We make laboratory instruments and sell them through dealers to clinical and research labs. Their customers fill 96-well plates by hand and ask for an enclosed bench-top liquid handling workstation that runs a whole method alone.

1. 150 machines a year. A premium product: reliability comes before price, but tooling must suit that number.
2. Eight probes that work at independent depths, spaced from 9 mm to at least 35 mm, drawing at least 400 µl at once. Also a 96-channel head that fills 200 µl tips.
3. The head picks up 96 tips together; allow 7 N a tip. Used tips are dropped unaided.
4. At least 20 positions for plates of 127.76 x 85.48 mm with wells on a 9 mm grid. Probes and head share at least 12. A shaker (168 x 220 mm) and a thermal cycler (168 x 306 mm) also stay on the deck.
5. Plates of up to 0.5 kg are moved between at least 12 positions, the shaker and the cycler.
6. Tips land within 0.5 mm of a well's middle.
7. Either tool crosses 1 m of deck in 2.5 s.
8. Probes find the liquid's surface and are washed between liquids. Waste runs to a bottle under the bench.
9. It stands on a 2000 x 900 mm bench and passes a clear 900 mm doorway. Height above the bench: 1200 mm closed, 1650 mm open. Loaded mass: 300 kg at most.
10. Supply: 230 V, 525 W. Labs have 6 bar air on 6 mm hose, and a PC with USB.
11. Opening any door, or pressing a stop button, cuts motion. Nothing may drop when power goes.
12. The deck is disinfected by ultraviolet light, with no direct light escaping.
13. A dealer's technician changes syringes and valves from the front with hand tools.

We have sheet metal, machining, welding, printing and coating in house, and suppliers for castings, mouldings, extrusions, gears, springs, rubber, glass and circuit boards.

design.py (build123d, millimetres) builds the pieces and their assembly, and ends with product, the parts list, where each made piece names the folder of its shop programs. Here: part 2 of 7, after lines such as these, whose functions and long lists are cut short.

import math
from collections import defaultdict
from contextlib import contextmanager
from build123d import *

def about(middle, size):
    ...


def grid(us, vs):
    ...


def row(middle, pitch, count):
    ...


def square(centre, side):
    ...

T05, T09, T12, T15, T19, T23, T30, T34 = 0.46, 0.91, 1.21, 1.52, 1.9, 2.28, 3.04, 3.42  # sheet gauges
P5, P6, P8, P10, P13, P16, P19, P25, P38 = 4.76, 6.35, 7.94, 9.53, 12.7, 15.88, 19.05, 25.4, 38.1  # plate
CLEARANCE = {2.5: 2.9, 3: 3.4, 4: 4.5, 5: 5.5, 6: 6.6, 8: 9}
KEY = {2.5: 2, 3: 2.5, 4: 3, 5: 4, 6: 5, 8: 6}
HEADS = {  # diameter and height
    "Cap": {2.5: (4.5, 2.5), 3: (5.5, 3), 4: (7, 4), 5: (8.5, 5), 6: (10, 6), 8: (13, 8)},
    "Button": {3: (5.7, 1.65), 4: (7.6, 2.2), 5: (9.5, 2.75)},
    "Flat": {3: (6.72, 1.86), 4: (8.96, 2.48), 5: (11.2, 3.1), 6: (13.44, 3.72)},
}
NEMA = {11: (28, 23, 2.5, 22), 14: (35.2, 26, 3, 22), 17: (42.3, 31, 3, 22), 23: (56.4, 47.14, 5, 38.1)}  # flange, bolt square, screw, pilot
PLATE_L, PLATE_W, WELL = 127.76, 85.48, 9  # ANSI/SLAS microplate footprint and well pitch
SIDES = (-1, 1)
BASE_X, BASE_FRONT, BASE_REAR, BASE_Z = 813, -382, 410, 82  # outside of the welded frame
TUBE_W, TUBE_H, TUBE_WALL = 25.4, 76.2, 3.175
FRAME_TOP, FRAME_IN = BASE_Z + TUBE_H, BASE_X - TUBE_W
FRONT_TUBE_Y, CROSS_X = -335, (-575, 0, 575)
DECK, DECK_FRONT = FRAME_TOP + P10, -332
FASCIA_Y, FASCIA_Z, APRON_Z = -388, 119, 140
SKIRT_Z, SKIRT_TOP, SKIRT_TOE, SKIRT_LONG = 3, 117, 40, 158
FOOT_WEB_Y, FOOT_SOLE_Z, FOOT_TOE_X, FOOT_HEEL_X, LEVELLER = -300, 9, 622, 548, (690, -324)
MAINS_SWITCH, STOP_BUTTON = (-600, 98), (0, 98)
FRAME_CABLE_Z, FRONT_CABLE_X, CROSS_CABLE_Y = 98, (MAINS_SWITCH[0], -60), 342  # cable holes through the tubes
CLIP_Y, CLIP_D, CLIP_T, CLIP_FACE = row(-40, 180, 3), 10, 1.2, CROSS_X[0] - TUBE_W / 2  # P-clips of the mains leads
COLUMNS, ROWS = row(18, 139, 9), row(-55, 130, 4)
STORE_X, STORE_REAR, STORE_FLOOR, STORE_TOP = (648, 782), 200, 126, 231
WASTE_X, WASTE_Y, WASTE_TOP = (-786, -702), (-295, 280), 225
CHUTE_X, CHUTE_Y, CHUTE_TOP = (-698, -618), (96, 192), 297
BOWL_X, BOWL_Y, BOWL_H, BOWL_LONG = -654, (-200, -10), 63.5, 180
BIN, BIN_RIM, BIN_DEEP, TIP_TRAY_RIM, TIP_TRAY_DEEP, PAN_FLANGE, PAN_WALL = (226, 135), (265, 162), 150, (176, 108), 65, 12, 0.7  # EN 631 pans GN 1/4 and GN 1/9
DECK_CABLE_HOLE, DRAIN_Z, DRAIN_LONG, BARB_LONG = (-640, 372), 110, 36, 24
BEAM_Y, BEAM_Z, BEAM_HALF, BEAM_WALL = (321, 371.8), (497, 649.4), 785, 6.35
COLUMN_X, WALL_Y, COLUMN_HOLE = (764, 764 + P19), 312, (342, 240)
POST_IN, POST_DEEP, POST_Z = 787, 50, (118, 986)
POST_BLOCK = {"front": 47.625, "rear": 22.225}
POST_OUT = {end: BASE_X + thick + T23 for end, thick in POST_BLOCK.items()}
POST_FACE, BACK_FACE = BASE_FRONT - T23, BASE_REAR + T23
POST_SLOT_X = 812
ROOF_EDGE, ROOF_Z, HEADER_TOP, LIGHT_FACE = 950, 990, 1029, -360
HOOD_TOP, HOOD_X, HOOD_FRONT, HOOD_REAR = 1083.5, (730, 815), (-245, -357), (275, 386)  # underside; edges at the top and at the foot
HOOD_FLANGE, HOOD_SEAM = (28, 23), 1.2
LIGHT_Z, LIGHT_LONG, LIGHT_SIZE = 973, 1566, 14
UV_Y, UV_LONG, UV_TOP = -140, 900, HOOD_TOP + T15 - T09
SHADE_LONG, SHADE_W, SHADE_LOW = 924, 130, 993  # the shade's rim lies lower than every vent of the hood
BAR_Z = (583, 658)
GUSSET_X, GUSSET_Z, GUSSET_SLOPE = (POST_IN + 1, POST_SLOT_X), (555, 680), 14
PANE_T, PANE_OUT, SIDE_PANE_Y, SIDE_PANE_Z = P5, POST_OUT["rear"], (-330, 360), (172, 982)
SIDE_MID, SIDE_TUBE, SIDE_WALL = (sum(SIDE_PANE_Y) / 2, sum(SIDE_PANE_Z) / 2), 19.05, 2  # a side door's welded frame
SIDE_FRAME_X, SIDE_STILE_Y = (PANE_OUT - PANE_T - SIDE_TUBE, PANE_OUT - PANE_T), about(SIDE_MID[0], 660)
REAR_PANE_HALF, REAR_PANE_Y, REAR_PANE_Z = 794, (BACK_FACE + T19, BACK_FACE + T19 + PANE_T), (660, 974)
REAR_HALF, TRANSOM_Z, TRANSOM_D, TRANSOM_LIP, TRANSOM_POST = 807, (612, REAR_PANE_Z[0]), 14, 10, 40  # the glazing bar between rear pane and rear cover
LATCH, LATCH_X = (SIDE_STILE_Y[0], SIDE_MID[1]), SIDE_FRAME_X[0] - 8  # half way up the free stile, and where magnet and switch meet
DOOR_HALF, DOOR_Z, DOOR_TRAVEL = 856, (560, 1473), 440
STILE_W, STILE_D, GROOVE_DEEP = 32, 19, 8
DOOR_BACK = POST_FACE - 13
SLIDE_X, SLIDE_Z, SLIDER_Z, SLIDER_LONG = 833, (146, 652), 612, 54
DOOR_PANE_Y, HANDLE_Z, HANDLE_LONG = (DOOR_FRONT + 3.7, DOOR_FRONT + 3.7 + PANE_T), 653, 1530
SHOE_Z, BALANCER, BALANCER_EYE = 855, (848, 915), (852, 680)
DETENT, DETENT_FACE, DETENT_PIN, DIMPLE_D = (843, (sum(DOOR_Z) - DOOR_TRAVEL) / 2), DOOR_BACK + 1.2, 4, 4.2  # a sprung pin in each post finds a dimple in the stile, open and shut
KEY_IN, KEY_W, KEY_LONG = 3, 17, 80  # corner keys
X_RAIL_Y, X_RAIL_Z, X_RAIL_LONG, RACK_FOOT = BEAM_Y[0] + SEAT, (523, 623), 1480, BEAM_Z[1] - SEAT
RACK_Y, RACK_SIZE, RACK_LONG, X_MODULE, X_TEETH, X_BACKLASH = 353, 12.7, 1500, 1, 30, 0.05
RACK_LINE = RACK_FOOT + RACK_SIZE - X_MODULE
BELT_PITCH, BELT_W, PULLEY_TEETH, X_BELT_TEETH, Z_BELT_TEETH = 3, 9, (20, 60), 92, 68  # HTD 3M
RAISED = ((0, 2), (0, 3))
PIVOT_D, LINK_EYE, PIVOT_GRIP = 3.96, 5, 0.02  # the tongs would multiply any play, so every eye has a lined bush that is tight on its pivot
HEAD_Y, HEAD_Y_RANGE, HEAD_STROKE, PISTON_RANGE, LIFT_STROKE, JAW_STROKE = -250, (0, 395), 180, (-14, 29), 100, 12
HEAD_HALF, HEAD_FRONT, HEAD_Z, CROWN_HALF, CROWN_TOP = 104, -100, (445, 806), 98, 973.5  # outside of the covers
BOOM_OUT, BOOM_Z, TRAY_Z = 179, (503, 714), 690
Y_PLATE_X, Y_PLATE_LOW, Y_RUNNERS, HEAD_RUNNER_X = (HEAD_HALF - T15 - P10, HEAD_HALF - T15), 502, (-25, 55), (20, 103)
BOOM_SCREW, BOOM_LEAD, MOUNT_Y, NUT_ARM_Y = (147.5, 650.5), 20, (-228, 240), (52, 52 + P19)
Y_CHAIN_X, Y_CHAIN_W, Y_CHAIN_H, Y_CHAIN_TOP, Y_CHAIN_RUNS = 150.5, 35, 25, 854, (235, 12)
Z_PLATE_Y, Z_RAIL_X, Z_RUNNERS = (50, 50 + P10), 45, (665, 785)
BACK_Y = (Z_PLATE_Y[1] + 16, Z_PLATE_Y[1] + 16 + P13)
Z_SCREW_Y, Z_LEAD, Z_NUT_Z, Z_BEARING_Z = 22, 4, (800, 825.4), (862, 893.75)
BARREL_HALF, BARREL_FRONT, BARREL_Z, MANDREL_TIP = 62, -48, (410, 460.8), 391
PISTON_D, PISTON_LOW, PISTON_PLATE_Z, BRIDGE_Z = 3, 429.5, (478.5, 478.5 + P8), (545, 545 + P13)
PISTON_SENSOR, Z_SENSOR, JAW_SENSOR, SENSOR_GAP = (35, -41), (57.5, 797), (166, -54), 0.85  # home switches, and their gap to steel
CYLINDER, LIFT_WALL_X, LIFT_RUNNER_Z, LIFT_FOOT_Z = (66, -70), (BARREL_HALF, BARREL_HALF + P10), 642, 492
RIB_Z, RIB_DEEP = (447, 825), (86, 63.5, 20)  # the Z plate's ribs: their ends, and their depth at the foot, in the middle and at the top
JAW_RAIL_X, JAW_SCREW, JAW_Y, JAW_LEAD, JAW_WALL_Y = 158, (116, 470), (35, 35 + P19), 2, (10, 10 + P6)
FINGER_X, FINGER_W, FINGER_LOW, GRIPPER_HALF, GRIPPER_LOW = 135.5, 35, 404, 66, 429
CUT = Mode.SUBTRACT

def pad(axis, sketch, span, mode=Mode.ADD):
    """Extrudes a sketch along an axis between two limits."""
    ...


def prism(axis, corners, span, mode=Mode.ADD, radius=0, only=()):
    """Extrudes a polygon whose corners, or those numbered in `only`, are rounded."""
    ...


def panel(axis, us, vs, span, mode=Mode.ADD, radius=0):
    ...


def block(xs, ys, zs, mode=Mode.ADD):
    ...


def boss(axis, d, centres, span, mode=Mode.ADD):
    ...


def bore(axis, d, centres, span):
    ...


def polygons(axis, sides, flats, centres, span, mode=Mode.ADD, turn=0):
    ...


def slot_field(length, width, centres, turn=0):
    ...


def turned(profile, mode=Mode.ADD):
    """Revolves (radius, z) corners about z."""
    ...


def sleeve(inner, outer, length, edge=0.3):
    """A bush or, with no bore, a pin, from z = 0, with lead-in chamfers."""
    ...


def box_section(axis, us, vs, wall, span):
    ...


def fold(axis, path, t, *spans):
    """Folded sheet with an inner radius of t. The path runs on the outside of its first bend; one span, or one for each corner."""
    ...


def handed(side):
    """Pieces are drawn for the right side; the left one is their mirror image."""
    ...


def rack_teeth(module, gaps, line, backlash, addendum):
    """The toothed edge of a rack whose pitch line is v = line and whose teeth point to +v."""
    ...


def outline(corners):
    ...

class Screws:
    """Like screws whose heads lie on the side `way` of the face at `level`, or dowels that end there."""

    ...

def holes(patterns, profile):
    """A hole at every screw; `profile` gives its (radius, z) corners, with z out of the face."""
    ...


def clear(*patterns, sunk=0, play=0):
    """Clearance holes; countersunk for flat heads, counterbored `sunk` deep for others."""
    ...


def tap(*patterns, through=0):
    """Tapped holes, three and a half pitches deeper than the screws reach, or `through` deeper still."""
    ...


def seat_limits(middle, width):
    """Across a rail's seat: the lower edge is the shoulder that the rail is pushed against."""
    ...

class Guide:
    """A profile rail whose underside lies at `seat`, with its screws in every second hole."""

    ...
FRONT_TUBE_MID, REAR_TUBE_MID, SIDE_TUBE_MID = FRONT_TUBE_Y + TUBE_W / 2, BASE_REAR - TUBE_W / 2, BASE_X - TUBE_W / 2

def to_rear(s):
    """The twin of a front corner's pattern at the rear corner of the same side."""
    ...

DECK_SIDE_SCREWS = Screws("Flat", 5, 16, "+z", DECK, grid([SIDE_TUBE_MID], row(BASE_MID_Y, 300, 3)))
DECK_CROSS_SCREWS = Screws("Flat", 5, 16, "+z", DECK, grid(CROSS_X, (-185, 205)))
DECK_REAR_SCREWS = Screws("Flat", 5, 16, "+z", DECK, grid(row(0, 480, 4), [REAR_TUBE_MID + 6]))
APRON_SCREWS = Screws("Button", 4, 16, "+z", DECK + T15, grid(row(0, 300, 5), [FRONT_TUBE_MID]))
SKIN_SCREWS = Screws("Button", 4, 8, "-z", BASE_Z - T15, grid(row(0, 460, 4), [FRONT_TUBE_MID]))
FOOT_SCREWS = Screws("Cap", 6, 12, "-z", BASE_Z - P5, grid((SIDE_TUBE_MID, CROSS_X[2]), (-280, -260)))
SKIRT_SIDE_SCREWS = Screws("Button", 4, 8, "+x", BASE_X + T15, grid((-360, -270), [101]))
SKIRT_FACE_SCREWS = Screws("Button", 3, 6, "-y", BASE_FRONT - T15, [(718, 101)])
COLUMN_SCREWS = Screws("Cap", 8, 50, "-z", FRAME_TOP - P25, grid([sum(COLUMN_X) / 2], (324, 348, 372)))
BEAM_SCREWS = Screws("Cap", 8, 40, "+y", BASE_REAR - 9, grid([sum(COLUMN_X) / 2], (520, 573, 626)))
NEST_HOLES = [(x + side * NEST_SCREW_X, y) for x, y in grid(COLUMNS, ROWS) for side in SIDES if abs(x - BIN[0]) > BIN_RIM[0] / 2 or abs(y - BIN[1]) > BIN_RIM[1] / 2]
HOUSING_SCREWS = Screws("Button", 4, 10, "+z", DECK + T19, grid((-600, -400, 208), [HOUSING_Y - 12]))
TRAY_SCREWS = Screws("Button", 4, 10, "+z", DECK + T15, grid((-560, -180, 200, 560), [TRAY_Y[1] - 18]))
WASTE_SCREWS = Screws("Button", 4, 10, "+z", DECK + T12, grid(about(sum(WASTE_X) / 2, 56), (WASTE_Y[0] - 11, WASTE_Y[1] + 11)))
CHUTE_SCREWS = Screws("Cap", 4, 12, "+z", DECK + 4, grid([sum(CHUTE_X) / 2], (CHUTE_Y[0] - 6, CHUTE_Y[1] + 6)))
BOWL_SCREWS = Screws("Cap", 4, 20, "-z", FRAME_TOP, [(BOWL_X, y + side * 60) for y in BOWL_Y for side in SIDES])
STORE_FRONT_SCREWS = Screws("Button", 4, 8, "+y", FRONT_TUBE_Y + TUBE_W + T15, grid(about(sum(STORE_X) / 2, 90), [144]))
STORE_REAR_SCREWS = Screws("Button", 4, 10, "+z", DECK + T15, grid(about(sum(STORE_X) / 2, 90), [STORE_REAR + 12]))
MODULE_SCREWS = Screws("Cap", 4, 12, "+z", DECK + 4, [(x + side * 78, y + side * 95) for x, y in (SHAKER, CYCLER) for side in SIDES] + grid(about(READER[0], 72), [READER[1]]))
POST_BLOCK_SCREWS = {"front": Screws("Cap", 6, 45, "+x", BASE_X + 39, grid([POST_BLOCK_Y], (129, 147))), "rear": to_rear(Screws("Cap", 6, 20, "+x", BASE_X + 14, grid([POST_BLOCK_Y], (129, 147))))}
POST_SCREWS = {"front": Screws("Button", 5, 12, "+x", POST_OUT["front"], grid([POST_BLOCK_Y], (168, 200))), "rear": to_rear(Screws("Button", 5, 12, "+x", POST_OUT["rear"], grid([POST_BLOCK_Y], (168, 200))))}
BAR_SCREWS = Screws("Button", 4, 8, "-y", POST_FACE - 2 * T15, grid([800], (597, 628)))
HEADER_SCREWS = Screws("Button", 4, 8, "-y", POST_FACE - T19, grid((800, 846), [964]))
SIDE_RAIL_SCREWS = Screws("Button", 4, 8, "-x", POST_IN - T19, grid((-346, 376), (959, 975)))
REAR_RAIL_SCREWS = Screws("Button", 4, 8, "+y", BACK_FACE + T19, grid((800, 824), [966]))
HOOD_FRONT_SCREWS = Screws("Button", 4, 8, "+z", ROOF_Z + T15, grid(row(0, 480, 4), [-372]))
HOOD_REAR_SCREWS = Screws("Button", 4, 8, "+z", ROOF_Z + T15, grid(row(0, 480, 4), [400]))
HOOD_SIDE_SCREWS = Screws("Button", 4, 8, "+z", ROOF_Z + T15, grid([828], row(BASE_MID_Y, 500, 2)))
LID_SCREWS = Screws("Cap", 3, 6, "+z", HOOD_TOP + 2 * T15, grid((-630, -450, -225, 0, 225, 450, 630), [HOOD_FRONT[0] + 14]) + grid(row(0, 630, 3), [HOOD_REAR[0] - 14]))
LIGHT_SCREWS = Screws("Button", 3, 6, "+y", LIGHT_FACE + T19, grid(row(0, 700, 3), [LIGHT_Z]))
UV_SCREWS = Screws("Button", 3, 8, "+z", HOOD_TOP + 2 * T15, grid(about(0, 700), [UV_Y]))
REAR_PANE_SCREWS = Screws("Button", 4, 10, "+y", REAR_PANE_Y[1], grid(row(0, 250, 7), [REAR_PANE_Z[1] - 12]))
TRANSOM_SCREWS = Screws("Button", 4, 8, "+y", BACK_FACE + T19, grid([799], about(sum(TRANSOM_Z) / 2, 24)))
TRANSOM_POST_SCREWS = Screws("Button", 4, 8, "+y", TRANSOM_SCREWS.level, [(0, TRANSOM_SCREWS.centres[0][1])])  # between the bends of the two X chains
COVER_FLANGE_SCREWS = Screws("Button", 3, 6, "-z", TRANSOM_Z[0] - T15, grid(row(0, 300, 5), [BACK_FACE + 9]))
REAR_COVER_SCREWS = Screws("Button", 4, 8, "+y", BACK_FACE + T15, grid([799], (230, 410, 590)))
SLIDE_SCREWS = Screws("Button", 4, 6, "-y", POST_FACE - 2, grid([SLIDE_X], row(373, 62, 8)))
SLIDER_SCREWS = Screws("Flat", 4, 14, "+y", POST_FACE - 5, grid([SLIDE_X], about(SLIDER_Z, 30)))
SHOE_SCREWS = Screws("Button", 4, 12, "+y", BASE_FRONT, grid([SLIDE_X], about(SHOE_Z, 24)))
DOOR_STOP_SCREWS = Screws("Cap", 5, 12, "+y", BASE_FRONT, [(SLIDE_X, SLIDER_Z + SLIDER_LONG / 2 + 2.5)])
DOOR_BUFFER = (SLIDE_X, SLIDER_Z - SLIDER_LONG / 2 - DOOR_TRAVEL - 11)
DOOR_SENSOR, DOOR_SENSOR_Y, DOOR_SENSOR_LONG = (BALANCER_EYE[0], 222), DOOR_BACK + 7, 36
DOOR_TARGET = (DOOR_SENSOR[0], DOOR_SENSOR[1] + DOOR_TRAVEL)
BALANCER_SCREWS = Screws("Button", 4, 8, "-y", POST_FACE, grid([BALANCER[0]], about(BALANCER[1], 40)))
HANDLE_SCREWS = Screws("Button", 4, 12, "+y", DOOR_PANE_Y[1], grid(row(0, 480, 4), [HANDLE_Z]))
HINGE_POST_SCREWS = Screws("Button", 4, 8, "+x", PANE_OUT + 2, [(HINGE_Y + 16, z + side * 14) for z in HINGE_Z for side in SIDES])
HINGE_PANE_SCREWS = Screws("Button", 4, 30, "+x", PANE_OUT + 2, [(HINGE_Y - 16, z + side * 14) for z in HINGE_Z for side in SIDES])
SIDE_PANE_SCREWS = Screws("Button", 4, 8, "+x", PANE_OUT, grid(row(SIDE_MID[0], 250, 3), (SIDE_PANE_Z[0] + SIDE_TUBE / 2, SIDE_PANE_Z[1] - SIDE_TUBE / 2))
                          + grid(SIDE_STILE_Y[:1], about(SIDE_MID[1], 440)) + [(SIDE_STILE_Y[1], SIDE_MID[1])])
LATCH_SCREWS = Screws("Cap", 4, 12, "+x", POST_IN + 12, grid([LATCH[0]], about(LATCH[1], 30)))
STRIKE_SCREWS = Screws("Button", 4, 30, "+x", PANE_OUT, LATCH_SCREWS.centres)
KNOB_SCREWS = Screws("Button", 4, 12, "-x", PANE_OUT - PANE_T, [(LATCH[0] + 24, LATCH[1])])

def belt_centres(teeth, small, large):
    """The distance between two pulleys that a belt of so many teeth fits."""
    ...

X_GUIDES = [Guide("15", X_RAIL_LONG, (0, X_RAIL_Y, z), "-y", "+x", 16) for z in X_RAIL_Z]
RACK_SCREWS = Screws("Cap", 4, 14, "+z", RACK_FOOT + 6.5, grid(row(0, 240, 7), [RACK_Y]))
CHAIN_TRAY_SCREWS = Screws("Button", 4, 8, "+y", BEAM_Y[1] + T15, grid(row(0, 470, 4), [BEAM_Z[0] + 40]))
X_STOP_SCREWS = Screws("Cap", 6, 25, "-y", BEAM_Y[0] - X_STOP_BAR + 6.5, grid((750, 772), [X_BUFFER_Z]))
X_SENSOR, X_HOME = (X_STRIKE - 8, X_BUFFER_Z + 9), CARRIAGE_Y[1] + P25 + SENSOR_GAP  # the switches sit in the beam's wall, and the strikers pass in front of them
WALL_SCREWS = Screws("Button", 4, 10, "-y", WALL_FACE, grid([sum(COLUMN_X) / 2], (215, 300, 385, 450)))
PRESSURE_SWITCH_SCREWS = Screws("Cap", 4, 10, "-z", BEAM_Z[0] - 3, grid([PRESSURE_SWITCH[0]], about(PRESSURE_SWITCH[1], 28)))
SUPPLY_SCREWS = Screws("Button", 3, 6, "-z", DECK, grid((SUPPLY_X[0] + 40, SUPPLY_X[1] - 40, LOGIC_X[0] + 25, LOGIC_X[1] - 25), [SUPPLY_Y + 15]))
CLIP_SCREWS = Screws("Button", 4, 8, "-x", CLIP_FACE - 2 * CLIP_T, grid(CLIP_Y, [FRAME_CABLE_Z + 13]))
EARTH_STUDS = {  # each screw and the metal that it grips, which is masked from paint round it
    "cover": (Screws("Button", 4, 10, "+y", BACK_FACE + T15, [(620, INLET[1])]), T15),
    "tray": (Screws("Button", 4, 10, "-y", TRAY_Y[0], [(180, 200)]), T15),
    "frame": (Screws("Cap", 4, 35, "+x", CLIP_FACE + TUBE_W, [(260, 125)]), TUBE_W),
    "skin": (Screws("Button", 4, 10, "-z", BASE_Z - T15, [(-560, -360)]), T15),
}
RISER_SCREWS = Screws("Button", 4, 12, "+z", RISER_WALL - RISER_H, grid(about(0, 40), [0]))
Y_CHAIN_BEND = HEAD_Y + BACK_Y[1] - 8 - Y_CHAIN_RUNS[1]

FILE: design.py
Y_CHAIN_FIX_SCREWS = Screws("Button", 4, 6, "-z", TRAY_Z - T15, grid(about(Y_CHAIN_X, 16), [Y_CHAIN_BEND + Y_CHAIN_RUNS[0] - 10]))
NUT_ARM_SCREWS = Screws("Cap", 5, 20, "-x", Y_PLATE_X[0], grid([sum(NUT_ARM_Y) / 2], (639, 662)))
BOOM_HOME = HEAD_Y + HEAD_Y_RANGE[1] + NUT_ARM_Y[1] + 8 + SENSOR_GAP  # the switch sees the flange of the nut
BOOM_NUT_SCREWS = Screws("Cap", 4, 16, "+y", NUT_ARM_Y[1] + 8, square(BOOM_SCREW, 22.6))
BACK_PLATE_SCREWS = Screws("Cap", 5, 20, "+x", Y_PLATE_X[1], grid([sum(BACK_Y) / 2], (484, 700, 745, 790)))
BACK_PLATE_DOWELS = Screws("Dowel", 6, 20, "+x", Y_PLATE_X[1], grid([sum(BACK_Y) / 2], (495, 768)))
HEAD_COVER_SCREWS = [Screws("Button", 3, 8, "-x", -HEAD_HALF, grid([sum(BACK_Y) / 2], (470, 780))), Screws("Button", 3, 8, "+x", HEAD_HALF, grid([-66], (705, 785)))]
CROWN_SCREWS = Screws("Button", 3, 8, "+x", CROWN_HALF, grid([sum(BACK_Y) / 2 - 1], (875, 955)))
CROWN_LID_SCREWS = Screws("Button", 4, 10, "+z", CROWN_TOP + T15, grid(about(0, 120), [sum(BACK_Y) / 2]))
CHAIN_STRAP_SCREWS = Screws("Cap", 4, 12, "+y", BACK_Y[1] + T30, grid((52, 80), [Y_CHAIN_TOP - Y_CHAIN_H / 2]))
Y_CHAIN_END_SCREWS = Screws("Cap", 3, 8, "+y", BACK_Y[1] + T30, grid(about(Y_CHAIN_X, 27), [Y_CHAIN_TOP - Y_CHAIN_H / 2]))
HEAD_BOARD, AIR_VALVE = (0, 560), (0, 700)
AIR_VALVE_SCREWS = Screws("Cap", 3, 20, "+y", BACK_Y[1] + 15, grid(about(AIR_VALVE[0], 24), [AIR_VALVE[1]]))

# ---- Head
Z_GUIDES = [Guide("mini 15", 360, (side * Z_RAIL_X, BACK_Y[0], 635), "-y", "+z", 12) for side in SIDES]
Z_RUNNER_SCREWS = [guide.carriage_screws(Z_RUNNERS, "Cap", 10, P10 - 3) for guide in Z_GUIDES]
Z_HOME = BACK_Y[0] - Z_GUIDES[0].gap + SENSOR_GAP  # the switch sees the skirt of a runner
Z_BLOCK_SCREWS = Screws("Cap", 6, 25, "+y", BACK_Y[1], square((0, sum(Z_BEARING_Z) / 2), 17))
Z_TOP_SCREWS = Screws("Cap", 4, 12, "+z", Z_BEARING_Z[1] + P5, grid(about(0, 46), (8, 50)))
Z_MOTOR_Y = Z_SCREW_Y - belt_centres(Z_BELT_TEETH, PULLEY_TEETH[0], PULLEY_TEETH[0])
LIFT_MOTOR_SCREWS = Screws("Cap", 5, 20, "-z", Z_BEARING_Z[1] - 5, square((0, Z_MOTOR_Y), NEMA[23][1]))
Z_NUT_SCREWS = Screws("Cap", 4, 16, "+z", Z_NUT_Z[1] + 8, square((0, Z_SCREW_Y), 22.6))
Z_PLATE_SCREWS = {name: Screws("Cap", 5, 16, "+y", Z_PLATE_Y[1], grid(about(0, 40), zs)) for name, zs in (("barrel", (420, 441)), ("bridge", [sum(BRIDGE_Z) / 2]), ("nut", (806, 819)))}
BARREL_DOWELS = Screws("Dowel", 4, 16, "+y", Z_PLATE_Y[1], grid(about(0, 90), [436]))
SEAL_SCREWS = Screws("Flat", 3, 10, "+z", BARREL_Z[1] + T30, grid(about(0, 110), about(0, 82)))
CAP_SCREWS = Screws("Cap", 3, 16, "+z", PISTON_PLATE_Z[1] + P10, grid(about(0, 70), about(0, 82)))
PISTON_HOME = CAP_SCREWS.level + HEADS["Cap"][3][1] + PISTON_RANGE[1] + SENSOR_GAP  # the switch sees the head of a screw in the cap
PISTON_MOTOR_SCREWS = Screws("Cap", 3, 16, "-z", BRIDGE_Z[0], square((0, 0), NEMA[17][1]))
RIB_SCREWS = Screws("Cap", 4, 20, "+y", Z_PLATE_Y[1], grid([sum(LIFT_WALL_X) / 2], row(635, 66, 6)))
RIB_FOOT_SCREWS = Screws("Flat", 4, 16, "+x", LIFT_WALL_X[1], grid(row(0, 2 * WELL, 4), [RIB_Z[0] + 7]))  # between the rows of cylinders
LIFT_GUIDE = Guide("mini 9", 140, (LIFT_WALL_X[1], 0, 590), "+x", "+z", 8)
LIFT_X = LIFT_WALL_X[1] + LIFT_GUIDE.top
LIFT_HOME = LIFT_WALL_X[1] + LIFT_GUIDE.gap - SENSOR_GAP  # the switches see the skirt of the runner as it passes
LIFT_RUNNER_SCREWS = LIFT_GUIDE.carriage_screws([LIFT_RUNNER_Z], "Cap", 8, P5 + 0.5)
DOG_Z = (523, 523 + P13)
DOG_SCREWS = Screws("Cap", 3, 10, "+x", LIFT_X + P5, grid(about(CYLINDER[1], 12), [sum(DOG_Z) / 2]))
JAW_GUIDE = Guide("mini 9", 125, (JAW_RAIL_X, 0, LIFT_FOOT_Z), "-z", "+y", 6)
JAW_Z = (LIFT_FOOT_Z - JAW_GUIDE.top - 22.225, LIFT_FOOT_Z - JAW_GUIDE.top)
JAW_HOME = LIFT_FOOT_Z - JAW_GUIDE.gap + SENSOR_GAP  # the switch sees the front runner when the jaws are open
JAW_RUNNER_SCREWS = {side: JAW_GUIDE.carriage_screws([side * sum(JAW_Y) / 2], "Cap", 25, JAW_Z[1] - JAW_Z[0]) for side in SIDES}
JAW_WALL_SCREWS = Screws("Flat", 3, 10, "+z", LIFT_FOOT_Z + P5, grid(about(JAW_SCREW[0], 10), [sum(JAW_WALL_Y) / 2]))
JAW_MOTOR_SCREWS = Screws("Cap", 2.5, 10, "+y", JAW_WALL_Y[1], square(JAW_SCREW, NEMA[11][1]))
FINGER_SCREWS = {side: Screws("Button", 3, 8, "-y" if side < 0 else "+y", side * (JAW_Y[1] + T23), grid(about(FINGER_X, 10), [471])) for side in SIDES}
GRIPPER_COVER_SCREWS = Screws("Button", 3, 6, "+z", LIFT_FOOT_Z + P5 + T15, grid([140], about(0, 80)))


# ================================ Standard parts ================================
def make_screw(kind, d, length):
    r, tip = d / 2, 0.12 * d
    shank = [(0, -length), (r - tip, -length), (r, tip - length)]
    head, high = HEADS[kind][d] if kind in HEADS else (d, 0)
    crown = {
        "Cap": [(r, 0), (head / 2, 0), (head / 2, 0.9 * high), (0.45 * head, high), (0, high)],
        "Button": [(r, 0), (head / 2, 0), (head / 2, 0.15 * high), (0.4 * head, 0.62 * high), (0.22 * head, high), (0, high)],
        "Flat": [(r, -high), (head / 2, 0), (0, 0)],
        "Set": [(r, 0), (0, 0)],
    }[kind]
    top, key = crown[-1][1], KEY[d] * {"Cap": 1, "Button": 0.8, "Flat": 0.8, "Set": 0.6}[kind]
    with BuildPart() as screw:
        turned(shank + crown)
        polygons("z", 6, key, [(0, 0)], (top - 0.35 * d, top), CUT)
    return screw.part


def make_nut(d, flats, high):
    with BuildPart() as nut:
        polygons("z", 6, flats, [(0, 0)], (0, high))
        bore("z", d, [(0, 0)], (0, high))
    return nut.part


def make_sleeve(inner, outer, length, edge=0.3):
    with BuildPart() as bush:
        sleeve(inner, outer, length, edge)
    return bush.part


def make_dowel(d, length):
    return make_sleeve(0, d, length, 0.1 * d)


def rail_section(guide, play):
    w, n, h = guide.width / 2 + play, 0.4 * guide.width + play, guide.high
    half = [(w, -play), (w, 0.45 * h), (n, 0.58 * h), (n, 0.68 * h), (w, 0.8 * h), (w, h + play)]
    return half + [(-u, v) for u, v in half[::-1]]


def make_rail(guide):
    with BuildPart() as rail:
        prism("x", rail_section(guide, 0), about(0, guide.length))
        bore("z", guide.d + 0.5, grid(guide.holes, [0]), (0, guide.high))
        bore("z", 1.5 * guide.d + 1.5, grid(guide.holes, [0]), (guide.high - guide.sink, guide.high))
    return rail.part


def make_carriage(guide):
    with BuildPart() as carriage:
        block(about(0, 0.64 * guide.long), about(0, guide.wide), (guide.gap, guide.top))
        block(about(0, guide.long), about(0, guide.wide - 1), (guide.gap, guide.top - 0.5))  # end caps with their wipers
        prism("x", rail_section(guide, 0.04), about(0, guide.long), CUT)
        bore("z", guide.d, grid(about(0, guide.grid[0]), about(0, guide.grid[1])), (guide.top - guide.deep, guide.top))
    return carriage.part


def make_stepper(size, length, shaft, through=False):
    """The case of a NEMA stepper behind z = 0, with the socket for its lead on -y."""
    side, bolts, screw, pilot = NEMA[size]
    with BuildPart() as case:
        block(about(0, side), about(0, side), (-length, 0))
        chamfer(case.edges().filter_by(Axis.Z), 0.07 * side)
        boss("z", pilot, [(0, 0)], (0, 1.6))
        bore("z", shaft + 0.1, [(0, 0)], (-length if through else -20.1, 1.6))
        if size == 23:
            bore("z", 5.2, square((0, 0), bolts), (-5, 0))
            polygons("z", 4, 12, square((0, 0), bolts + 2), (-length, -5), CUT, turn=45)  # room for the screws behind the flange
        else:
            bore("z", screw, square((0, 0), bolts), (-4.5, 0))
        block(about(0, 14), (-side / 2, 4 - side / 2), (2 - length, 7 - length), CUT)
    return case.part


def make_rotor(shaft, length, flat=0, journal=0):
    """A motor's shaft or lead screw; it may have a flat on +y, or end in a journal of 6."""
    with BuildPart() as rotor:
        turned([(0, -20), (shaft / 2, -20), (shaft / 2, length - journal - 0.5), (shaft / 2 - 0.5, length - journal), (0, length - journal)])
        if journal:
            boss("z", 6, [(0, 0)], (length - journal, length))
        if flat:
            block(about(0, shaft), (shaft / 2 - 0.5, shaft), (length - flat, length), CUT)
    return rotor.part


def make_flange_nut(screw, barrel, flange, thick, long, circle, hole, count):
    """A lead screw's nut: the flange stands on z = 0, the barrel points down."""
    with BuildPart() as nut:
        turned([(screw / 2, thick - long), (barrel / 2, thick - long), (barrel / 2, 0), (flange / 2, 0), (flange / 2, thick), (screw / 2, thick)])
        bore("z", hole, grid(about(0, circle), [0]) if count == 2 else square((0, 0), circle), (0, thick))
    return nut.part


def make_plug_nut(screw):  # a small lead screw's nut that screws into M10 x 1
    with BuildPart() as nut:
        boss("z", 10, [(0, 0)], (-7.5, 0))
        polygons("z", 6, 11, [(0, 0)], (0, 2))
        bore("z", screw, [(0, 0)], (-7.5, 2))
    return nut.part


def make_shoulder_screw(shoulder, stud):  # shoulder 4, thread M3
    with BuildPart() as screw:
        turned([(0, -stud), (1.5, -stud), (1.5, 0), (PIVOT_D / 2, 0), (PIVOT_D / 2, shoulder), (3.5, shoulder), (3.5, shoulder + 3), (0, shoulder + 3)])
        polygons("z", 6, 2, [(0, 0)], (shoulder + 1, shoulder + 3), CUT)
    return screw.part


def make_home_sensor():  # M5 inductive switch, its face at z = 0
    with BuildPart() as sensor:
        sleeve(0, 5, 25)
    return sensor.part

# ================================ Base ================================
def make_side_tube(side):
    with BuildPart() as tube:
        box_section("y", (FRAME_IN, BASE_X), (BASE_Z, FRAME_TOP), TUBE_WALL, (BASE_FRONT + 2, BASE_REAR - 2))
        tap(DECK_SIDE_SCREWS, FOOT_SCREWS, to_rear(FOOT_SCREWS), SKIRT_SIDE_SCREWS, to_rear(SKIRT_SIDE_SCREWS), *POST_BLOCK_SCREWS.values())
        if side < 0:
            bore("x", 16.5, grid(BOWL_Y, [DRAIN_Z]), (FRAME_IN, BASE_X))
        handed(side)
    return tube.part


def make_front_tube():
    with BuildPart() as tube:
        box_section("x", about(FRONT_TUBE_MID, TUBE_W), (BASE_Z, FRAME_TOP), TUBE_WALL, (-FRAME_IN, FRAME_IN))
        tap(APRON_SCREWS, SKIN_SCREWS, STORE_FRONT_SCREWS)
        bore("y", 14, grid(FRONT_CABLE_X, [FRAME_CABLE_Z]), about(FRONT_TUBE_MID, TUBE_W))
    return tube.part


def make_rear_tube():
    with BuildPart() as tube:
        box_section("x", about(REAR_TUBE_MID, TUBE_W), (BASE_Z, FRAME_TOP), TUBE_WALL, (-FRAME_IN, FRAME_IN))
        tap(DECK_REAR_SCREWS, *to_rear(SKIRT_FACE_SCREWS).both())
    return tube.part


def make_cross_tube():
    with BuildPart() as tube:
        box_section("y", about(CROSS_X[2], TUBE_W), (BASE_Z, FRAME_TOP), TUBE_WALL, (FRONT_TUBE_Y + TUBE_W, BASE_REAR - TUBE_W))
        tap(DECK_CROSS_SCREWS, FOOT_SCREWS, to_rear(FOOT_SCREWS))
        bore("x", 14, [(CROSS_CABLE_Y, FRAME_CABLE_Z)], about(CROSS_X[2], TUBE_W))
        bore("x", CLEARANCE[4], EARTH_STUDS["frame"][0].centres, about(CROSS_X[2], TUBE_W))
        bore("x", CLIP_SCREWS.d, CLIP_SCREWS.centres, (CROSS_X[2] - TUBE_W / 2, CROSS_X[2]))
    return tube.part


def make_column_seat():  # welded into the frame's corner, so that a column is clamped to steel and not to the deck alone
    with BuildPart() as seat:
        block((FRAME_IN - P25, FRAME_IN), (WALL_Y, BASE_REAR - TUBE_W), (FRAME_TOP - P25, FRAME_TOP))
        clear(COLUMN_SCREWS)
    return seat.part


def make_deck():
    through = (FRAME_TOP, DECK)
    with BuildPart() as deck:
        panel("z", (-BASE_X, BASE_X), (DECK_FRONT, BASE_REAR - 0.5), through, radius=3)
        panel("z", (STORE_X[0] - 1, STORE_X[1] + 1), (FRONT_TUBE_Y + TUBE_W - 1, STORE_REAR + 3), through, CUT, 1)
        panel("z", (WASTE_X[0] + 12, WASTE_X[1] - 12), (-240, 180), through, CUT, 8)  # service opening over the drains
        panel("z", *(about(middle, rim - 2 * PAN_FLANGE + 1) for middle, rim in zip(BIN, BIN_RIM)), through, CUT, 14)  # the bin for the 96-channel head's tips and for empty boxes
        panel("z", (CHUTE_X[0] + 10, CHUTE_X[1] - 10), (CHUTE_Y[0] + 14, CHUTE_Y[1] - 14), through, CUT, 8)  # the probes' used tips fall through here
        bore("z", 22, grid([BOWL_X], BOWL_Y), through)  # drains of the wash bowls
        bore("z", 20, [DECK_CABLE_HOLE], through)
        bore("z", 10, SUPPLY_SCREWS.centres, through)  # room for the heads under the tray
        clear(*DECK_SIDE_SCREWS.both(), DECK_CROSS_SCREWS, DECK_REAR_SCREWS, APRON_SCREWS, *COLUMN_SCREWS.both(), BOWL_SCREWS)
        tap(HOUSING_SCREWS, TRAY_SCREWS, WASTE_SCREWS, CHUTE_SCREWS, STORE_REAR_SCREWS, MODULE_SCREWS)
        bore("z", 4, NEST_HOLES + [(COLUMNS[column] + x, ROWS[place]) for column, place in RAISED for x, _ in RISER_SCREWS.centres], through)
    return deck.part


def make_front_skin():
    with BuildPart() as skin:
        fold("x", [(BASE_FRONT, FASCIA_Z + 6), (BASE_FRONT, BASE_Z - T15), (FRONT_TUBE_Y + TUBE_W, BASE_Z - T15)], T15, about(0, 2 * POST_IN - 1))
        panel("y", about(MAINS_SWITCH[0], 19.2), about(MAINS_SWITCH[1], 12.9), (BASE_FRONT, BASE_FRONT + T15), CUT)
        bore("y", 16.2, [STOP_BUTTON], (BASE_FRONT, BASE_FRONT + T15))
        clear(SKIN_SCREWS, EARTH_STUDS["skin"][0])
        tap(*SKIRT_FACE_SCREWS.both())
    return skin.part


def make_apron():
    with BuildPart() as apron:
        fold("x", [(FASCIA_Y, FASCIA_Z), (FASCIA_Y, APRON_Z), (DECK_FRONT - 4, DECK + T15), (DECK_FRONT + 17, DECK + T15)], T15, about(0, 2 * POST_IN - 1))
        clear(APRON_SCREWS)
    return apron.part


def make_skirt(side):
    x, y = BASE_X + T15, BASE_FRONT - T15
    with BuildPart() as skirt:
        fold("z", [(x - SKIRT_LONG, y), (x, y), (x, y + SKIRT_LONG)], T15, (SKIRT_Z, SKIRT_TOP))
        prism("y", [(x - SKIRT_TOE, SKIRT_Z), (x - SKIRT_LONG, SKIRT_TOP - 4), (x - SKIRT_LONG, SKIRT_Z)], (y, y + T15), CUT)
        prism("x", [(y + SKIRT_TOE, SKIRT_Z), (y + SKIRT_LONG, SKIRT_TOP - 4), (y + SKIRT_LONG, SKIRT_Z)], (x - T15, x), CUT)
        clear(SKIRT_SIDE_SCREWS, SKIRT_FACE_SCREWS)
        handed(side)
    return skirt.part


def make_foot(side):
    out, nose = BASE_X - 3, BASE_FRONT + 4
    with BuildPart() as foot:
        fold("x", [(nose, FOOT_SOLE_Z), (FOOT_WEB_Y, FOOT_SOLE_Z), (FOOT_WEB_Y, BASE_Z - P5), (FOOT_WEB_Y + 52, BASE_Z - P5)], P5,
             (FOOT_TOE_X, out), (FOOT_TOE_X, out), (FOOT_HEEL_X, out), (FOOT_HEEL_X, out))
        prism("z", [(FOOT_TOE_X, FOOT_WEB_Y - 20), (FOOT_TOE_X, nose), (BASE_X - SKIRT_TOE + 4, nose)], (FOOT_SOLE_Z, FOOT_SOLE_Z + P5), CUT)
        bore("z", 10, [LEVELLER], (FOOT_SOLE_Z, FOOT_SOLE_Z + P5))
        clear(FOOT_SCREWS)
        handed(side)
    return foot.part


def make_levelling_foot():
    with BuildPart() as foot:
        turned([(0, 0), (25, 0), (25, 3), (12, 7), (5, 7), (5, 39), (4, 40), (0, 40)])
    return foot.part


def make_spring_pin(d, long, wall=0.4, slot=0.24):  # as pressed into its drilled hole
    with BuildPart() as spring_pin:
        turned([(d / 2 - wall, 0), (d / 2 - wall, -long), (d / 2 - wall / 2, -long), (d / 2, 0.45 - long), (d / 2, -0.45), (d / 2 - wall / 2, 0)])
        block(about(0, slot), (-d, 0), (-long, 0), CUT)
    return spring_pin.part


def make_cable_bush(d, long):  # lines a hole that leads pass
    with BuildPart() as bush:
        turned([(d / 2 - 1.2, -long), (d / 2 - 0.4, -long), (d / 2 + 0.02, 1 - long), (d / 2 + 0.02, 0), (d / 2 + 2, 0), (d / 2 + 2, 1.5), (d / 2 - 1.2, 1.5)])
    return bush.part


def make_p_clip():  # lies on x = 0, round the y axis of its leads
    middle, band = (-CLIP_D / 2 - CLIP_T, 0), about(0, 10)
    with BuildPart() as clip:
        boss("y", CLIP_D + 2 * CLIP_T - 0.1, [middle], band)
        block((-2 * CLIP_T, 0), band, (0, 18))
        bore("y", CLIP_D, [middle], band)
        bore("x", 4.4, [(0, 13)], (-2 * CLIP_T, 0))
    return clip.part


def make_mains_switch():
    with BuildPart() as switch:
        block(about(0, 19), about(0, 12.7), (-17, 0))
        panel("z", about(0, 21), about(0, 15), (0, 2), radius=1)
        prism("y", [(-8, 2), (8, 2), (8, 5), (0, 3), (-8, 2.5)], about(0, 10))
        prism("x", [(-7, -T15 - 0.1), (7, -T15 - 0.1), (6, -7), (-6, -7)], about(0, 6))  # snap barbs
    return switch.part


def make_stop_button():
    with BuildPart() as button:
        turned([(0, -32), (7, -32), (7, -14), (8, -14), (8, 0), (9.5, 0), (9.5, 2), (8, 2), (8, 4.5), (6, 5.5), (0, 6)])
    return button.part


# ================================ Enclosure ================================
def make_post_block(end):
    y = POST_BLOCK_SCREWS[end].centres[0][0]
    with BuildPart() as packer:
        block((BASE_X, BASE_X + POST_BLOCK[end]), about(y, 38.1), (POST_Z[0] + 1, 212))
        clear(POST_BLOCK_SCREWS[end], sunk=10)
        tap(POST_SCREWS[end], through=10 * (end == "rear"))
    return packer.part

def make_post(end, side):
    face, inward = (POST_FACE, 1) if end == "front" else (BACK_FACE, -1)
    tip, web = face + inward * POST_DEEP, (face, face + inward * T23)
    with BuildPart() as post:
        fold("z", [(POST_IN, tip), (POST_IN, face), (POST_OUT[end], face), (POST_OUT[end], tip)], T23, POST_Z)
        block((POST_IN, POST_IN + 2 * T23 + 1), (face, tip), (POST_Z[0], DECK + 1), CUT)  # the inner flange ends above the deck
        clear(POST_SCREWS[end])
        tap(SIDE_RAIL_SCREWS)
        if end == "front":
            pad("y", slot_field(78, 5.5, grid([POST_SLOT_X - 1], (258, 351, 444, 537, 727, 820, 913)), 90), web, CUT)
            panel("y", about(BALANCER[0], 15), about(BALANCER[1], 13), web, CUT, 1)
            panel("x", (tip - 6, LATCH[0] + 12), about(LATCH[1], 46), (POST_IN, POST_IN + T23), radius=2)  # tab for the side door's switch
            tap(BAR_SCREWS, HEADER_SCREWS, SLIDE_SCREWS, DOOR_STOP_SCREWS, LATCH_SCREWS)
            clear(SHOE_SCREWS, BALANCER_SCREWS)
            bore("y", 4, [DOOR_BUFFER], web)
            bore("y", 8, [DOOR_SENSOR, DETENT], web)
        else:
            pad("y", slot_field(160, 9, grid([POST_SLOT_X + 1], (370, 570, 765)), 90), web, CUT)
            pad("y", slot_field(70, 9, [(POST_SLOT_X + 1, 908), (POST_SLOT_X + 1, 222)], 90), web, CUT)
            tap(REAR_RAIL_SCREWS, TRANSOM_SCREWS, REAR_COVER_SCREWS, HINGE_POST_SCREWS)
        handed(side)
    return post.part


def make_cross_bar():
    face, back = POST_FACE - 2 * T15, POST_FACE + 20
    with BuildPart() as bar:
        fold("x", [(back, BAR_Z[0]), (face, BAR_Z[0]), (face, BAR_Z[1] - 14), (back, BAR_Z[1])], T15, about(0, 2 * POST_IN - 2))
        panel("y", about(0, 2 * POST_SLOT_X - 8), (BAR_Z[0] + 5, BAR_Z[1] - 19), (face, face + T15), radius=2)
        clear(*BAR_SCREWS.both())
    return bar.part


def make_bar_gusset():
    (inner, outer), (low, top) = GUSSET_X, GUSSET_Z
    with BuildPart() as gusset:
        prism("y", [(inner, low), (outer, low + GUSSET_SLOPE), (outer, top - GUSSET_SLOPE), (inner, top)], (POST_FACE - T15, POST_FACE), radius=2)
        clear(BAR_SCREWS)
    return gusset.part


def make_header():
    face, half = POST_FACE - T19, POST_OUT["front"]
    with BuildPart() as header:
        fold("x", [(face, HEADER_TOP), (face, ROOF_Z - T19), (LIGHT_FACE, ROOF_Z - T19), (LIGHT_FACE, ROOF_EDGE)], T19, about(0, 2 * POST_IN - 5))
        block((-half, half), (face, POST_FACE), (ROOF_Z + 4, HEADER_TOP))
        for side in SIDES:
            block((side * (POST_IN + 1), side * half), (face, POST_FACE), (ROOF_EDGE, HEADER_TOP))
        clear(*HEADER_SCREWS.both(), LIGHT_SCREWS)
        tap(HOOD_FRONT_SCREWS)
        bore("y", 6, [(LIGHT_LONG / 2 - 20, LIGHT_Z)], (LIGHT_FACE, LIGHT_FACE + T19))
    return header.part


def make_roof_rail(side):
    with BuildPart() as rail:
        fold("y", [(POST_IN - T19, ROOF_EDGE), (POST_IN - T19, ROOF_Z), (PANE_OUT + 2, ROOF_Z)], T19, (LIGHT_FACE + 3, BASE_REAR - 3))
        clear(SIDE_RAIL_SCREWS)
        tap(HOOD_SIDE_SCREWS)
        handed(side)
    return rail.part


def make_rear_rail():
    face = BACK_FACE + T19
    with BuildPart() as rail:
        fold("x", [(face, ROOF_EDGE), (face, ROOF_Z), (HOOD_REAR[1], ROOF_Z)], T19, about(0, 2 * POST_IN - 5))
        panel("y", about(0, 2 * PANE_OUT), (ROOF_EDGE, ROOF_Z - 6), (BACK_FACE, face), radius=2)
        clear(*REAR_RAIL_SCREWS.both())
        tap(HOOD_REAR_SCREWS, REAR_PANE_SCREWS)
    return rail.part


def hood_slope(axis, top, foot, top_ends, foot_ends):
    """One of the hood's four slopes, with a flange on the roof rail and a mitred one under the lid."""
    out = 1 if foot > top else -1
    low, high, inner = ((a + inset, b - inset) for (a, b), inset in ((foot_ends, HOOD_SEAM), (top_ends, HOOD_SEAM), (top_ends, HOOD_SEAM + HOOD_FLANGE[0])))
    fold(axis, [(foot + out * HOOD_FLANGE[1], ROOF_Z), (foot, ROOF_Z), (top, HOOD_TOP), (top - out * HOOD_FLANGE[0], HOOD_TOP)], T15, low, low, high, inner)


def make_hood_front():
    with BuildPart() as slope:
        hood_slope("x", *HOOD_FRONT, *(about(0, 2 * x) for x in HOOD_X))
        clear(HOOD_FRONT_SCREWS)
        tap(LID_SCREWS)
    return slope.part


def make_hood_rear():
    face = Plane((0, HOOD_REAR[1], ROOF_Z), x_dir=(-1, 0, 0), z_dir=(0, HOOD_TOP - ROOF_Z, HOOD_REAR[1] - HOOD_REAR[0]))
    with BuildPart() as slope:
        hood_slope("x", *HOOD_REAR, *(about(0, 2 * x) for x in HOOD_X))
        clear(HOOD_REAR_SCREWS)
        tap(LID_SCREWS)
        extrude(face * slot_field(17, 7, [(u, 36 + 22 * k) for k in range(4) for u in row(0, 24, 61 - k)]), amount=3, both=True, mode=CUT)
    return slope.part


def make_hood_side(side):
    face = Plane((HOOD_X[1], 280, ROOF_Z), x_dir=(0, 1, 0), z_dir=(HOOD_TOP - ROOF_Z, 0, HOOD_X[1] - HOOD_X[0]))
    with BuildPart() as slope:
        hood_slope("y", *HOOD_X, *zip(HOOD_FRONT, HOOD_REAR))
        clear(HOOD_SIDE_SCREWS)
        extrude(face * slot_field(17, 7, grid(row(-40, 24, 6), (36, 58, 80))), amount=3, both=True, mode=CUT)
        handed(side)
    return slope.part


def make_lid():
    with BuildPart() as lid:
        panel("z", about(0, 2 * HOOD_X[0] - 10), (HOOD_FRONT[0] + 5, HOOD_REAR[0] - 5), (HOOD_TOP + T15, HOOD_TOP + 2 * T15), radius=5)
        clear(LID_SCREWS, UV_SCREWS)
    return lid.part


def make_light_bar():
    with BuildPart() as bar:
        panel("x", (LIGHT_FACE - LIGHT_SIZE, LIGHT_FACE), about(LIGHT_Z, LIGHT_SIZE), about(0, LIGHT_LONG), radius=3)
        tap(LIGHT_SCREWS)
    return bar.part


def make_uv_lamp():
    with BuildPart() as lamp:
        block(about(0, UV_LONG), about(UV_Y, 24), (UV_TOP - 22, UV_TOP))
        for side in SIDES:
            block(about(side * (UV_LONG / 2 - 8), 16), about(UV_Y, 22), (UV_TOP - 44, UV_TOP - 22))
        boss("x", 16, [(UV_Y, UV_TOP - 33)], about(0, UV_LONG - 32))
        tap(UV_SCREWS)
    return lamp.part


def make_uv_shade():  # lets the lamp shine downward only
    top, relief = UV_TOP + T09, 2 * T09 + 0.6
    with BuildPart() as shade:
        for axis, (near, far), span in (("x", about(UV_Y, SHADE_W), about(0, SHADE_LONG - 2 * relief)), ("y", about(0, SHADE_LONG), about(UV_Y, SHADE_W - 2 * relief))):
            fold(axis, [(near, SHADE_LOW), (near, top), (far, top), (far, SHADE_LOW)], T09, span)
        for side in SIDES:  # the long skirts lap past the end flaps, so that no light leaves at the corners
            x, y = side * SHADE_LONG / 2, UV_Y + side * SHADE_W / 2
            block(about(0, SHADE_LONG + 12), (y, y - side * T09), (SHADE_LOW, top - relief - 1))
            block((x, x - side * T09), about(UV_Y, SHADE_W - 2 * T09 - 0.6), (SHADE_LOW, top - relief - 1))
        bore("x", 5, [(UV_Y, UV_TOP - 11)], (-SHADE_LONG / 2, 0))
        clear(UV_SCREWS)
    return shade.part


def make_rear_pane():
    with BuildPart() as pane:
        panel("y", about(0, 2 * REAR_PANE_HALF), REAR_PANE_Z, REAR_PANE_Y, radius=4)
        clear(REAR_PANE_SCREWS, play=1.5)
    return pane.part


def make_rear_transom():  # a hollow extrusion, with a groove for the rear pane's lower edge
    span, (low, top), groove = about(0, 2 * REAR_HALF), TRANSOM_Z, (REAR_PANE_Y[0], REAR_PANE_Y[1] + 0.6)
    with BuildPart() as transom:
        block(span, (BACK_FACE, BACK_FACE + TRANSOM_D), TRANSOM_Z)
        block(span, (BACK_FACE, groove[1] + T19), (top, top + TRANSOM_LIP))
        block(span, groove, (top, top + TRANSOM_LIP), CUT)
        block(span, (BACK_FACE + T19, BACK_FACE + TRANSOM_D - T19), (low + T19, top - T19), CUT)
        for screws in (*TRANSOM_SCREWS.both(), TRANSOM_POST_SCREWS):  # the heads lie inside the hollow
            clear(screws, sunk=TRANSOM_D)
        tap(COVER_FLANGE_SCREWS)
    return transom.part


def make_side_pane():
    with BuildPart() as pane:
        panel("x", SIDE_PANE_Y, SIDE_PANE_Z, (PANE_OUT - PANE_T, PANE_OUT), radius=4)
        clear(HINGE_PANE_SCREWS, KNOB_SCREWS)
        clear(SIDE_PANE_SCREWS, STRIKE_SCREWS, play=1.5)
    return pane.part


def make_side_door_stile(end):  # the front one carries the magnet, the rear one the hinges
    outer, inner = about(SIDE_STILE_Y[end], SIDE_TUBE)[::-1 if end else 1]
    with BuildPart() as stile:
        box_section("z", SIDE_FRAME_X, (outer, inner), SIDE_WALL, SIDE_PANE_Z)
        for z, inward in zip(SIDE_PANE_Z, (1, -1)):
            prism("x", [(outer, z), (inner, z), (inner, z + inward * SIDE_TUBE)], SIDE_FRAME_X, CUT)
        clear(HINGE_PANE_SCREWS if end else STRIKE_SCREWS)
        tap(SIDE_PANE_SCREWS)
    return stile.part


def make_side_door_rail():
    low, top, ends = SIDE_PANE_Z[0], SIDE_PANE_Z[0] + SIDE_TUBE, (SIDE_STILE_Y[0] - SIDE_TUBE / 2, SIDE_STILE_Y[1] + SIDE_TUBE / 2)
    with BuildPart() as rail:
        box_section("y", SIDE_FRAME_X, (low, top), SIDE_WALL, ends)
        for y, inward in zip(ends, (1, -1)):
            prism("x", [(y, low), (y, top), (y + inward * SIDE_TUBE, top)], SIDE_FRAME_X, CUT)
        tap(SIDE_PANE_SCREWS)
    return rail.part


def make_hinge_leaf(fixed):
    """One leaf of a butt hinge that lies on x = 0 and turns about z at x = 4."""
    way = 1 if fixed else -1
    with BuildPart() as leaf:
        panel("x", (way * 4.2, way * 24), about(0, 44), (0, 2), radius=2)
        for span in [(-22, -8), (8, 22)] if fixed else [(-7.9, 7.9)]:
            boss("z", 8, [(4, 0)], span)
            block((0, 2), (0, way * 7), span)
        boss("z", 4 if fixed else 4.1, [(4, 0)], about(0, 44), Mode.ADD if fixed else CUT)
        bore("x", CLEARANCE[4], grid([way * 16], about(0, 28)), (0, 2))
    return leaf.part


def make_door_switch():  # holds the side door by its magnet
    with BuildPart() as switch:
        panel("x", about(LATCH[0], 24), about(LATCH[1], 44), (POST_IN + T23, LATCH_X), radius=3)
        clear(LATCH_SCREWS, sunk=8)
    return switch.part


def make_door_magnet():
    with BuildPart() as magnet:
        panel("x", about(LATCH[0], 20), about(LATCH[1], 44), (LATCH_X, SIDE_FRAME_X[0]), radius=3)
        tap(STRIKE_SCREWS)
    return magnet.part


def make_knob():
    with BuildPart() as knob:
        turned([(2, 0), (6, 0), (6, 8), (10, 12), (10, 17), (8, 19), (0, 19), (0, 11), (2, 11)])
    return knob.part


# ---- Front door
def door_member(length):
    """The frame's extrusion along x, mitred: outer edge on z = 0, inner edge at z = STILE_W, front on y = 0."""
    span, slot = about(0, length), DOOR_HALF - SLIDE_X
    prism("x", [(2, 0), (STILE_D, 0), (STILE_D, STILE_W), (1, STILE_W), (0, STILE_W - 1), (0, 2)], span)
    block(span, (3.5, 3.5 + PANE_T + 0.4), (STILE_W - GROOVE_DEEP, STILE_W), CUT)  # groove for the pane
    block(span, (2, 2 + P8 + 0.2), (KEY_IN - 0.1, KEY_IN + KEY_W + 0.1), CUT)  # chamber for the corner keys
    block(span, (12.5, 17), about(slot, 11), CUT)  # T-slot
    block(span, (17, STILE_D), about(slot, 6), CUT)
    for side in SIDES:
        prism("y", [(side * length / 2, 0), (side * length / 2, STILE_W), (side * (length / 2 - STILE_W), STILE_W)], (0, STILE_D), CUT)


def make_door_rail():
    with BuildPart() as member:
        door_member(2 * DOOR_HALF)
    return member.part


def make_door_stile():
    length = DOOR_Z[1] - DOOR_Z[0]
    with BuildPart() as member:
        door_member(length)
        for x, z in (BALANCER_EYE, DOOR_TARGET):  # for the balancer's eye and the switch's magnet, at either end
            bore("y", 3, grid(about(0, length - 2 * (z - DOOR_Z[0])), [DOOR_HALF - x]), (10, STILE_D))
        dimples = Screws("Dowel", 2, 4, "+y", STILE_D, grid(about(0, DOOR_TRAVEL), [DOOR_HALF - DETENT[0]]))
        holes([dimples], lambda s: [(s.d / 2, -s.length), (s.d / 2, (s.d - DIMPLE_D) / 2), (DIMPLE_D / 2, 0)])
    return member.part


def make_door_detent():  # z = 0 is the face of its body
    with BuildPart() as body:
        sleeve(0, 8, 22)
        bore("z", DETENT_PIN + 0.06, [(0, 0)], (0, 12))
        polygons("z", 6, 4, [(0, 0)], (19, 22), CUT)
    return body.part


def make_detent_pin():  # its round nose lies in the cone of a dimple
    centre = DETENT_PIN / math.sqrt(2) - DIMPLE_D / 2 + DOOR_BACK - DETENT_FACE
    with BuildPart() as nose:
        boss("z", DETENT_PIN, [(0, 0)], (centre, 10.2))
        with Locations((0, 0, centre)):
            Sphere(DETENT_PIN / 2)
    return nose.part


def make_corner_key():
    with BuildPart() as key:
        prism("z", [(0, 0), (KEY_LONG, 0), (KEY_LONG, KEY_W), (KEY_W, KEY_W), (KEY_W, KEY_LONG), (0, KEY_LONG)], about(0, P8), radius=0.3)
    return key.part


def make_door_pane():
    inset = STILE_W - GROOVE_DEEP
    with BuildPart() as pane:
        panel("y", about(0, 2 * (DOOR_HALF - inset - 1)), (DOOR_Z[0] + inset, DOOR_Z[1] - inset - 1), DOOR_PANE_Y, radius=2)
        clear(HANDLE_SCREWS, play=1.5)
    return pane.part


def make_door_handle():
    with BuildPart() as handle:
        block(about(0, HANDLE_LONG), (DOOR_PANE_Y[0] - P13, DOOR_PANE_Y[0]), about(HANDLE_Z, P13))
        tap(HANDLE_SCREWS)
    return handle.part


def make_slot_nut():
    with BuildPart() as nut:
        block(about(0, 10.6), (DOOR_BACK - 6, DOOR_BACK - 2), about(SLIDER_Z, 44))
        bore("y", 4, grid([0], about(SLIDER_Z, 30)), (DOOR_BACK - 6, DOOR_BACK))
    return nut.part


def make_door_track():
    with BuildPart() as track:
        block(about(0, 28), (POST_FACE - 12, POST_FACE), SLIDE_Z)
        block(about(0, 23), (POST_FACE - 10, POST_FACE - 2), SLIDE_Z, CUT)
        block(about(0, 19), (POST_FACE - 12, POST_FACE - 10), SLIDE_Z, CUT)
        bore("y", CLEARANCE[4], grid([0], [z for _, z in SLIDE_SCREWS.centres]), (POST_FACE - 2, POST_FACE))
        bore("y", CLEARANCE[5], [(0, DOOR_STOP_SCREWS.centres[0][1])], (POST_FACE - 2, POST_FACE))
    return track.part


def make_door_slider():
    height = about(SLIDER_Z, SLIDER_LONG)
    with BuildPart() as slider:
        block(about(SLIDE_X, 22.8), (POST_FACE - 9.9, POST_FACE - 5), height)
        block(about(SLIDE_X, 18), (DOOR_BACK, POST_FACE - 9.9), height)
        for side in SIDES:
            block(about(SLIDE_X + side * 9.4, 4), (POST_FACE - 5, POST_FACE - 2.1), height)
        clear(SLIDER_SCREWS)
    return slider.part


def make_door_shoe():  # runs in the stile's T-slot
    height = about(SHOE_Z, 38.1)
    with BuildPart() as shoe:
        block(about(SLIDE_X, 12.7), (DOOR_BACK + 0.2, POST_FACE), height)
        block(about(SLIDE_X, 5.6), (DOOR_BACK - 2.2, DOOR_BACK + 0.2), height)
        block(about(SLIDE_X, 10.4), (POST_FACE - P19, DOOR_BACK - 2.2), height)
        tap(SHOE_SCREWS)
    return shoe.part


def make_buffer(d, high, screw, stud):
    with BuildPart() as buffer:
        turned([(0, -stud), (screw / 2, -stud), (screw / 2, 0), (d / 2, 0), (d / 2, high - 1), (d / 2 - 1, high), (0, high)])
    return buffer.part


def make_door_balancer():
    with BuildPart() as case:
        panel("x", (0, 42), about(0, 56), about(0, 22), radius=3)
        bore("y", 4, grid([0], about(0, 40)), (0, 9))
        block(about(0, 14), (-12, 0), about(0, 12))  # the tape leaves this nose
    return case.part


def make_balancer_tape():
    with BuildPart() as tape:
        block(about(0, 6), about(0, 0.3), (0, BALANCER[1] - BALANCER_EYE[1] - 18))
    return tape.part


def make_balancer_eye():
    with BuildPart() as eye:
        panel("z", about(0, 7), (-4, 12), (-3, 0), radius=2)
        bore("z", CLEARANCE[3], [(0, 0)], (-3, 0))
    return eye.part

# ================================ Rear beam and X drives ================================
def make_column():
    with BuildPart() as column:
        prism("x", [(WALL_Y, DECK), (BASE_REAR - 1, DECK), (BASE_REAR - 1, BEAM_Z[0] - 8), (BEAM_SCREWS.level, BEAM_Z[0]), (BEAM_SCREWS.level, BEAM_Z[1]), (BEAM_Y[1], BEAM_Z[1]), (BEAM_Y[1], BEAM_Z[0]), (WALL_Y, BEAM_Z[0])],
              COLUMN_X, radius=2.5, only=[3, 6])
        bore("x", 28, [COLUMN_HOLE], COLUMN_X)  # leads to the enclosure
        clear(BEAM_SCREWS)
        tap(COLUMN_SCREWS, WALL_SCREWS)
    return column.part


def make_beam():
    with BuildPart() as beam:
        box_section("x", BEAM_Y, BEAM_Z, BEAM_WALL, about(0, 2 * BEAM_HALF))
        for z, guide in zip(X_RAIL_Z, X_GUIDES):
            block(about(0, 2 * BEAM_HALF), (BEAM_Y[0], X_RAIL_Y), seat_limits(z, guide.width), CUT)
        block(about(0, 2 * BEAM_HALF), seat_limits(RACK_Y, RACK_SIZE), (RACK_FOOT, BEAM_Z[1]), CUT)
        tap(*BEAM_SCREWS.both(), RACK_SCREWS, CHAIN_TRAY_SCREWS, *X_STOP_SCREWS.both(), PRESSURE_SWITCH_SCREWS, *(guide.screws for guide in X_GUIDES))
        bore("y", 5, grid(about(0, 2 * X_SENSOR[0]), [X_SENSOR[1]]), (BEAM_Y[0], BEAM_Y[0] + BEAM_WALL))
        bore("y", 4, TRANSOM_POST_SCREWS.centres, (BEAM_Y[1] - BEAM_WALL, BEAM_Y[1]))
    return beam.part


def make_x_rack():
    gaps = row(0, math.pi * X_MODULE, int(RACK_LONG / math.pi / X_MODULE))
    with BuildPart() as rack:
        ends = [(side * RACK_LONG / 2, RACK_FOOT + z) for side, z in ((1, RACK_SIZE), (1, 0), (-1, 0), (-1, RACK_SIZE))]
        pad("y", outline(ends + rack_teeth(X_MODULE, gaps, RACK_LINE, X_BACKLASH, X_MODULE)), about(RACK_Y, RACK_SIZE))
        clear(RACK_SCREWS, sunk=RACK_SIZE)
    return rack.part
